Hello,

We build machine frames and guards from aluminium profile, and we keep having to add sensors, cable clips and small panels after the frame is bolted together. We need a roll-in T-slot nut with an M3 thread. It must go in through the mouth of the slot at any point, without opening the frame, and come out the same way. We expect to use 200,000 a year.

The slot is type I6 on a 30 mm grid. Its mouth is 6.2 mm wide and its lips are 3 mm thick. Below the lips it is 16.3 mm wide, narrowing at 45 degrees to a floor about 5.5 mm wide. From the underside of the lips to the floor is 6.75 mm, but loose extrusions reach 7.2 mm. The lips yield at about 200 MPa and must not be dented.

Many of our slots stand upright. The loose nut has to stay where the fitter leaves it, in the loosest slot too, against at least 0.4 N along the slot. It should still slide with a push of no more than 2 N. Rolling it in should need fingers only, with no more than 5 N against whatever holds it in place.

The thread is M3 x 0.5, class 6H. It takes a class 8.8 screw at 1.3 N m, a pull of about 2.2 kN, and the nut must not turn while the screw is tightened. We often put two screws 20 mm apart in one slot, so keep the nut under 18 mm long.

The frames stand in workshops that are sometimes damp, and nobody will service the nuts.

A metalworking shop that machines bar stock will make them. It has a small press, but its saw cannot hold anything as short as a slot nut.

Regards

---

**What the slot and the screw ask for**

The nut has two lives. Loose, it must pass a 6.2 mm mouth, turn below the lips and stay put in an upright slot. Tightened, it carries the screw: 1.3 N m / (0.2 x 3 mm) gives about 2.2 kN, all of it passing through the thread and onto the undersides of two aluminium lips.

The room below the lips varies from 6.75 to 7.2 mm. A solid nut cannot fill both, so something springy must take up the difference. It should carry none of the screw's pull.

**A section that can turn in the mouth**

The width comes first. A nut 8 mm wide would roll in easily, but with tips rounded to 0.6 mm it has only 0.3 mm of flat under each lip. Even at the full 18 mm length that gives 2200 / (2 x 0.3 x 18) = 204 MPa, which dents the lips. I choose 10.2 mm. The flat bearing is then 1.4 mm a side, from the mouth's edge at 3.1 mm to the start of the tip at 4.5 mm.

A plain rectangle of that width will not go in. The floor lies 9.75 mm below the profile's face, so a 10.2 mm nut on edge strikes the floor while still in the mouth. A block that fills the mouth cannot turn there.

The section therefore has a convex back and a hollow front. Two flanks of 20 mm radius run up to a ridge of 2 mm radius. A hollow 0.8 mm deep runs down the clamping face and passes round one lip while the ridge passes the other. Overall height is 6.5 mm, but from hollow to ridge it is 5.7 mm, which is 0.5 mm less than the mouth.

A step 6.0 mm wide and 0.4 mm high stands between the shoulders and enters the mouth. It centres the thread within about 0.1 mm a side. Over 16 mm of length it lets the nut turn only about 0.2/16 rad, or 0.7 degrees, before it bears on the mouth's sides.

**Holding still in an upright slot**

A leaf spring across the back is the obvious alternative. The nut rolls in sideways, however, so the lip would meet the leaf's long edge instead of a sloping end, and could catch under it. A ball offers the lip a rounded face from every side.

From shoulders to ridge the body measures 6.1 mm. The ball stands 1.2 mm over the ridge, which makes the reach 7.3 mm. The floor presses it in by 0.55 mm in a nominal slot and 0.1 mm in the loosest.

The ball's size is boxed in:

- A 3 mm ball standing 1.2 mm proud has its centre only 0.3 mm below the ridge. A retaining lip 0.1 mm below the ridge would meet it where it is just 0.03 mm narrower than its full diameter, too little to hold it.
- A 5 mm ball pressed flush would reach 1.5 mm above the ribs, below the pocket's floor at 1.6 mm.
- A 4 mm ball fits between these limits.

The pocket is 4.1 mm across and 4.9 mm deep, leaving 0.8 mm of steel above the hollow.

**A spring in under three millimetres**

The spring has 0.3 mm wire, is 3.8 mm outside, and has two active coils between closed ends. Its rate is 70,000 x 0.3⁴ / (8 x 3.5³ x 2) = 0.83 N/mm. It is 4.5 mm long free and 2.9 mm fitted.

| Ball position | Squeeze | Force |
|---|---|---|
| Against its stop | 1.6 mm | 1.3 N |
| Loosest slot | 1.7 mm | 1.4 N |
| Nominal slot | 2.15 mm | 1.8 N |
| Flush | 2.8 mm | 2.3 N |

When the ball is flush the spring is 1.7 mm long. Four turns with unground ends need at most 1.5 mm, so the coils stay open. The ball nests in the spring's 3.2 mm bore, so no cap is needed.

**Keeping the ball in without another part**

A pressed-in sleeve with a 0.5 mm wall would be 5.1 mm across. At that radius the flanks have fallen to about 4.7 mm, so a sleeve reaching the ridge would stand 1.8 mm clear of them and foul the lip. Sunk to the flanks, it would end below the ball's centre at 5.7 mm.

Instead, the body itself is staked. A 5 mm ring punch meets only the ridge and leaves two dents 0.2 mm deep, before and behind the ball. The displaced steel forms two lips with 3.75 mm between them, 0.25 mm less than the ball. The punch has a cupped pilot that holds the ball at 7.3 mm above the shoulders while the lips close, so the bar's height does not set the reach.

**Thread and ball in line**

With the thread in the middle the lips would be loaded evenly. But the countersink, the pocket and the steel around them need 11.1 mm on one side of the thread's axis, so a symmetrical nut would be 22.2 mm long. I put the thread 4.9 mm from one end and the ball 4.3 mm from the other, 6.8 mm apart, in a 16 mm body.

A 5.2 mm countersink on the ridge removes the part-turns that the sloping flanks would leave. A 3.4 mm lead-in in the hollow guides the screw. Between them lie 4.4 mm of full thread.

**Steel by the strip**

At 200,000 a year, more than 3 km of bar, a drawing die for the section is justified. Milling the flanks and hollow on each nut would repeat the same cuts 200,000 times. Sintering could form the outline, but sintered iron is a poor material to stake. The body is S235 mild steel, cold drawn, in a grade without lead so that the lips flow without cracking.

The bar is sawn into strips long enough for a row of nuts. Each strip is drilled, countersunk and tapped whole. The saw cannot hold a single nut, so a lathe parts them off last. Tumbling rounds the end edges to 0.1 mm, and zinc plating follows. The process asks for one constant section, stock drill sizes and parallel hole axes.

The spring is coiled from 301 stainless wire, and the 4 mm ball is bought in 420 stainless. Damp can reach the pocket, so neither relies on a coating.

**Assembly**

1. Plate and dry the body first, so that no bath is trapped behind the ball.
2. Set it on its shoulders in the press and blow out the pocket.
3. Drop in the spring, then the ball.
4. Press the ball to its reach and strike both stakes at once.
5. Push the ball in and check that it returns.

**Check against the brief**

- **Length under 18 mm:** met, 16 mm. For screws 20 mm apart both nuts must point the same way, or have their thread ends together. With the ball ends together they need 22.2 mm.
- **Rolling in and out:** to be tested. I estimate about 0.2 mm of play in all as the section turns, so the bar must be drawn within about 0.05 mm. To release the nut, press it down: it has 0.65 mm of travel and the step needs 0.4 mm.
- **No more than 5 N to press the holding device:** to be tested. Pressed straight in, the ball takes 2.3 N at flush, but the lip first meets it from the side, which takes more. With the nut on edge and its ribs against one lip, the other lip meets the ball only 0.5 mm above its centre. That takes 1.3 x 1.94 / 0.5 = about 5 N before friction, so friction takes it past the limit. The tilt at which they really meet must be worked out before release, and the spring or the ridge changed if the push passes 5 N there.
- **Hold of at least 0.4 N:** 1.4 N x 0.2 x 2 faces = 0.56 N in the loosest slot, about 12 times the weight of the 4.6 g nut. The friction is assumed, so this is to be tested.
- **Slides at no more than 2 N:** about 0.7 N in a nominal slot, to be tested with it.
- **Screw at 1.3 N m:** met by calculation. In the loosest thread fit the shear area is about π x 2.87 x 4.4 x 0.6 = 24 mm², so the stress is 92 MPa against a shear yield near 136. Bending through the thread's axis, counting only the steel beside the hole, is 1100 x 3.8 / (6.65 x 4.6² / 6) = about 180 MPa against 235.
- **No dents in the lips:** met by calculation. The average is 2200 / (2 x 1.4 x 15.8) = 50 MPa. The off-centre thread raises the peak to about 110 MPa, against 200.
- **No turning:** to be tested. The play is 0.7 degrees, but between its corner radii the step has only 0.1 mm of flat side to bear on the mouth. Still to be worked out is how much of the torque friction under the shoulders takes; if the rest would dent the mouth, the step needs smaller radii.
- **M3, 6H:** to be tested. The tap gives it, but zinc narrows the thread, so gauge samples after plating.
- **Damp workshops:** to be tested. The pocket has no seal, and zinc plates thinly in a blind hole. Staking after plating can also crack the zinc on the lips, so the protection of both places must be settled first.
- **200,000 a year:** the process suits it; output is to be proved in production.

Two limits remain for the user. To use the whole thread, the screw must reach 8.0 mm below the profile's face, and it must stop before the floor at 9.75 mm. And a pointed tool can push the ball 0.2 mm or more past flush, until the coils close.

design.py (build123d, millimetres) builds the pieces and their assembly, and ends with product, the parts list, where each made piece names the folder of its shop programs. Its other words: bodies: what moves as one, the first standing still; joints: a tree, each at 0 in the pose drawn; stops: copies that meet at the end of a range; springs: their two ends; order: each copy with the way it comes from, and how far; show: about six seconds of the product at work; set: formed after fitting; yearly: how many are made in a year; spec: the ratings, loads, sizes and flows of such a product.

FILE: design.py
"""Roll-in T-slot nut M3 for slot I6, with a sprung ball that keeps it in its place."""
from math import acos, cos, degrees, radians, sqrt, tan

from build123d import *


# Body, of cold-drawn profile bar: S235JRC, free of lead, so that it can be staked
LENGTH = 16  # the ends are parted off, as the saw takes no drawn bar so short
WIDTH = 10.2
HEIGHT = 6.5
RIDGE_R = 2
FLANK_R = 20
TIP_R = 0.6
STEP_W = 6  # drawn to h11; enters the 6.2 mouth of slot I6 (30 mm aluminium profile), even at 6.05
STEP_H = 0.4  # the shoulders bear under the slot's lips at this height
RIB_R = 0.2
ROOT_R = 0.1
HOLLOW_W = 4.6  # passes round the slot's lip as the nut rolls in
HOLLOW_H = 0.8  # leaves 5.7 from hollow to ridge, to pass the mouth
HOLLOW_BLEND = 1.2
EDGE_R = 0.1  # tumbled ends

# Thread: ISO metric M3 x 0.5, 6H; it runs right through
THREAD_D = 3
PITCH = 0.5
THREAD_Y = -3.1
SINK_D = 5.2
SINK_ANGLE = 90
ENTRY_D = 3.4  # lead-in for the screw, in the hollow

# Ball, ISO 3290, and its pocket
BALL_D = 4
BALL_Y = 3.7
PROUD = 1.2  # the ball over the ridge, and its stroke
BALL_Z = HEIGHT + PROUD - BALL_D / 2
REACH = HEIGHT + PROUD - STEP_H  # from the shoulders to the ball's top; staked and gauged within 0.05
SLOT_ROOM = 6.75  # slot I6, from under the lips to the floor; up to 7.2 in a loose extrusion
SEATED = REACH - SLOT_ROOM  # the slot's floor presses the ball in so far
POCKET_D = 4.1  # a stock drill, 0.1 over the ball
POCKET_DEPTH = 4.9  # blind, with a flat floor
FLOOR_Z = HEIGHT - POCKET_DEPTH

# Stakes: a ring punch dents the ridge before and behind the ball. Its cupped pilot first centres the ball
# and holds it at REACH over the nest that carries the shoulders, so the lips close on it at that height
PUNCH_D = 5
DENT_DEPTH = 0.2
LIP_Z = HEIGHT - DENT_DEPTH / 2  # each lip's crest rides up on the ball
LIP_ANGLE = 20  # the lips' undersides lean over the ball

# Spring: about 1.3 N at rest, 1.8 N in the slot and 2.3 N with the ball flush
WIRE_D = 0.3
SPRING_D = 3.8
COILS = 2  # active, between closed ends
FREE_L = 4.5
SPRING_BORE = SPRING_D - 2 * WIRE_D
FITTED_L = BALL_Z - sqrt(BALL_D**2 - SPRING_BORE**2) / 2 - FLOOR_Z  # the ball nests in the end coil


def section():
    """The drawn bar: each flank is one arc, tangent to the ridge and to a shoulder's tip."""
    ridge = Vector(0, HEIGHT - RIDGE_R)
    tip = Vector(WIDTH / 2 - TIP_R, STEP_H + TIP_R)
    to_ridge, to_tip, span = FLANK_R - RIDGE_R, FLANK_R - TIP_R, tip - ridge
    lean = degrees(acos((to_ridge**2 + span.length**2 - to_tip**2) / (2 * to_ridge * span.length)))
    centre = ridge + span.normalized().rotate(Axis.Z, -lean) * to_ridge
    low, high = (centre + (p - centre).normalized() * FLANK_R for p in (tip, ridge))
    rib_in, rib_out, root = (HOLLOW_W / 2, 0), (STEP_W / 2, 0), (STEP_W / 2, STEP_H)
    with BuildSketch() as bar:
        with BuildLine():
            TangentArc((0, HOLLOW_H), rib_in, tangent=(1, 0))
            Polyline(rib_in, rib_out, root, (tip.X, STEP_H))
            TangentArc((tip.X, STEP_H), low, tangent=(1, 0))
            RadiusArc(low, high, -FLANK_R)
            RadiusArc(high, (0, HEIGHT), -RIDGE_R)
            Line((0, HEIGHT), (0, HOLLOW_H))
        make_face()
        for corner, radius in ((rib_in, HOLLOW_BLEND), (rib_out, RIB_R), (root, ROOT_R)):
            fillet(bar.vertices().sort_by_distance(corner)[0], radius)
        mirror(about=Plane.YZ)
    return bar.sketch


def make_blank():
    """The body before staking: its pocket is still open to the ball."""
    with BuildPart() as blank:
        with BuildSketch(Plane.XZ):
            add(section())
        extrude(amount=LENGTH / 2, both=True)
        fillet(blank.faces().filter_by(Plane.XZ).edges(), EDGE_R)
        with Locations((0, THREAD_Y, HEIGHT)):
            CounterSinkHole(THREAD_D / 2, SINK_D / 2, counter_sink_angle=SINK_ANGLE)
        with Locations(Location((0, THREAD_Y, HOLLOW_H), (180, 0, 0))):
            CounterSinkHole(THREAD_D / 2, ENTRY_D / 2, counter_sink_angle=SINK_ANGLE)
        with Locations((0, BALL_Y, HEIGHT)):
            Hole(POCKET_D / 2, POCKET_DEPTH)
    return blank.part


def make_body():
    """The staked body: the metal of each dent has flowed into a lip that keeps the ball in."""
    lean, wall = radians(LIP_ANGLE), POCKET_D / 2
    lip_edge = BALL_D / 2 / cos(lean) - (LIP_Z - BALL_Z) * tan(lean)
    lip_root = LIP_Z - (wall - lip_edge) / tan(lean)
    with BuildPart() as body:
        add(make_blank())
        with Locations((0, BALL_Y, HEIGHT)):
            Hole(PUNCH_D / 2, DENT_DEPTH)
        with BuildPart():  # the two lips, which run out into the flanks
            with BuildSketch(Plane.YZ.shift_origin((0, BALL_Y, 0))):
                Polygon((lip_edge, LIP_Z), (wall, lip_root), (wall, HEIGHT - DENT_DEPTH), align=None)
            revolve(axis=Axis((0, BALL_Y, 0), (0, 0, 1)))
            with BuildSketch(Plane.XZ):
                add(section())
            extrude(amount=LENGTH / 2, both=True, mode=Mode.INTERSECT)
    return body.part


def make_spring():
    """The room that the coils take, at their fitted length."""
    with BuildPart() as spring:
        with BuildSketch():
            Circle(SPRING_D / 2)
            Circle(SPRING_BORE / 2, mode=Mode.SUBTRACT)
        extrude(amount=FITTED_L)
    return spring.part


def make_ball():
    with BuildPart() as ball:
        Sphere(BALL_D / 2)
    return ball.part


if __name__ == "__main__":
    assembly = Compound(children=[
        Location((0, 0, 0)) * make_body(),  # Body-1
        Location((0, BALL_Y, FLOOR_Z)) * make_spring(),  # Spring-1
        Location((0, BALL_Y, BALL_Z)) * make_ball(),  # Ball-1
    ])

product = {
    "name": "Roll-in T-slot nut M3 with spring ball, slot 6",
    "yearly": 200000,
    "pieces": {
        "Body": {"folder": "body", "material": "mild steel S235", "finish": "zinc steel", "set": True},
        "Spring": {"folder": "spring", "material": "stainless spring steel 301", "finish": "stainless steel"},
        "Ball": {"bought": "BALL 4", "material": "stainless steel 420", "finish": "polished stainless steel"},
    },
    "bodies": {"nut": ["Body-1"], "ball": ["Ball-1"]},
    # The ball can also spin. A flat face stops on the ridge when it is flush; a point can
    # push it about 0.3 further, until the coils close
    "joints": [{"name": "plunge", "type": "slide", "on": "nut", "moves": "ball",
                "at": [0, BALL_Y, BALL_Z], "axis": [0, 0, -1], "range": [0, PROUD]}],
    "stops": [{"joint": "plunge", "at": 0, "between": ["Ball-1", "Body-1"]}],
    "springs": [{"copy": "Spring-1", "from": ["nut", [0, BALL_Y, FLOOR_Z]], "to": ["ball", [0, BALL_Y, FLOOR_Z + FITTED_L]]}],
    "order": [
        {"put": ["Body-1"]},
        {"put": ["Spring-1"], "from": [0, 0, 1], "travel": HEIGHT},
        {"put": ["Ball-1"], "from": [0, 0, 1], "travel": HEIGHT},  # then the body is staked over it
    ],
    "show": [
        {"move": {"plunge": PROUD}, "seconds": 1.5},  # rolling in, the ball passes the slot's lip
        {"move": {"plunge": SEATED}, "seconds": 1},  # it springs out onto the slot's floor
        {"move": {"plunge": SEATED}, "seconds": 1},  # and holds the nut
        {"move": {"plunge": PROUD}, "seconds": 1.5},  # rolling out
        {"move": {"plunge": 0}, "seconds": 1},  # the stakes stop it
    ],
    "spec": {
        "size": [WIDTH, LENGTH, HEIGHT + PROUD],
        "grams": 4.6,
        "mates": [["Body-1", "slot nut I6"], ["Body-1", "M3"]],
        # In use the slot's lip and floor press the ball, as the fingers roll the nut in
        "work": [{"drive": "plunge", "by": "finger", "out": "plunge", "travel": PROUD}],
        # The pull of a class 8.8 screw at 1.3 N m; in use the shoulders carry it, not the ribs
        "loads": [{"on": "Body-1", "newtons": 2200, "way": [0, 0, -1], "at": [0, THREAD_Y, HEIGHT / 2]}],
    },
}
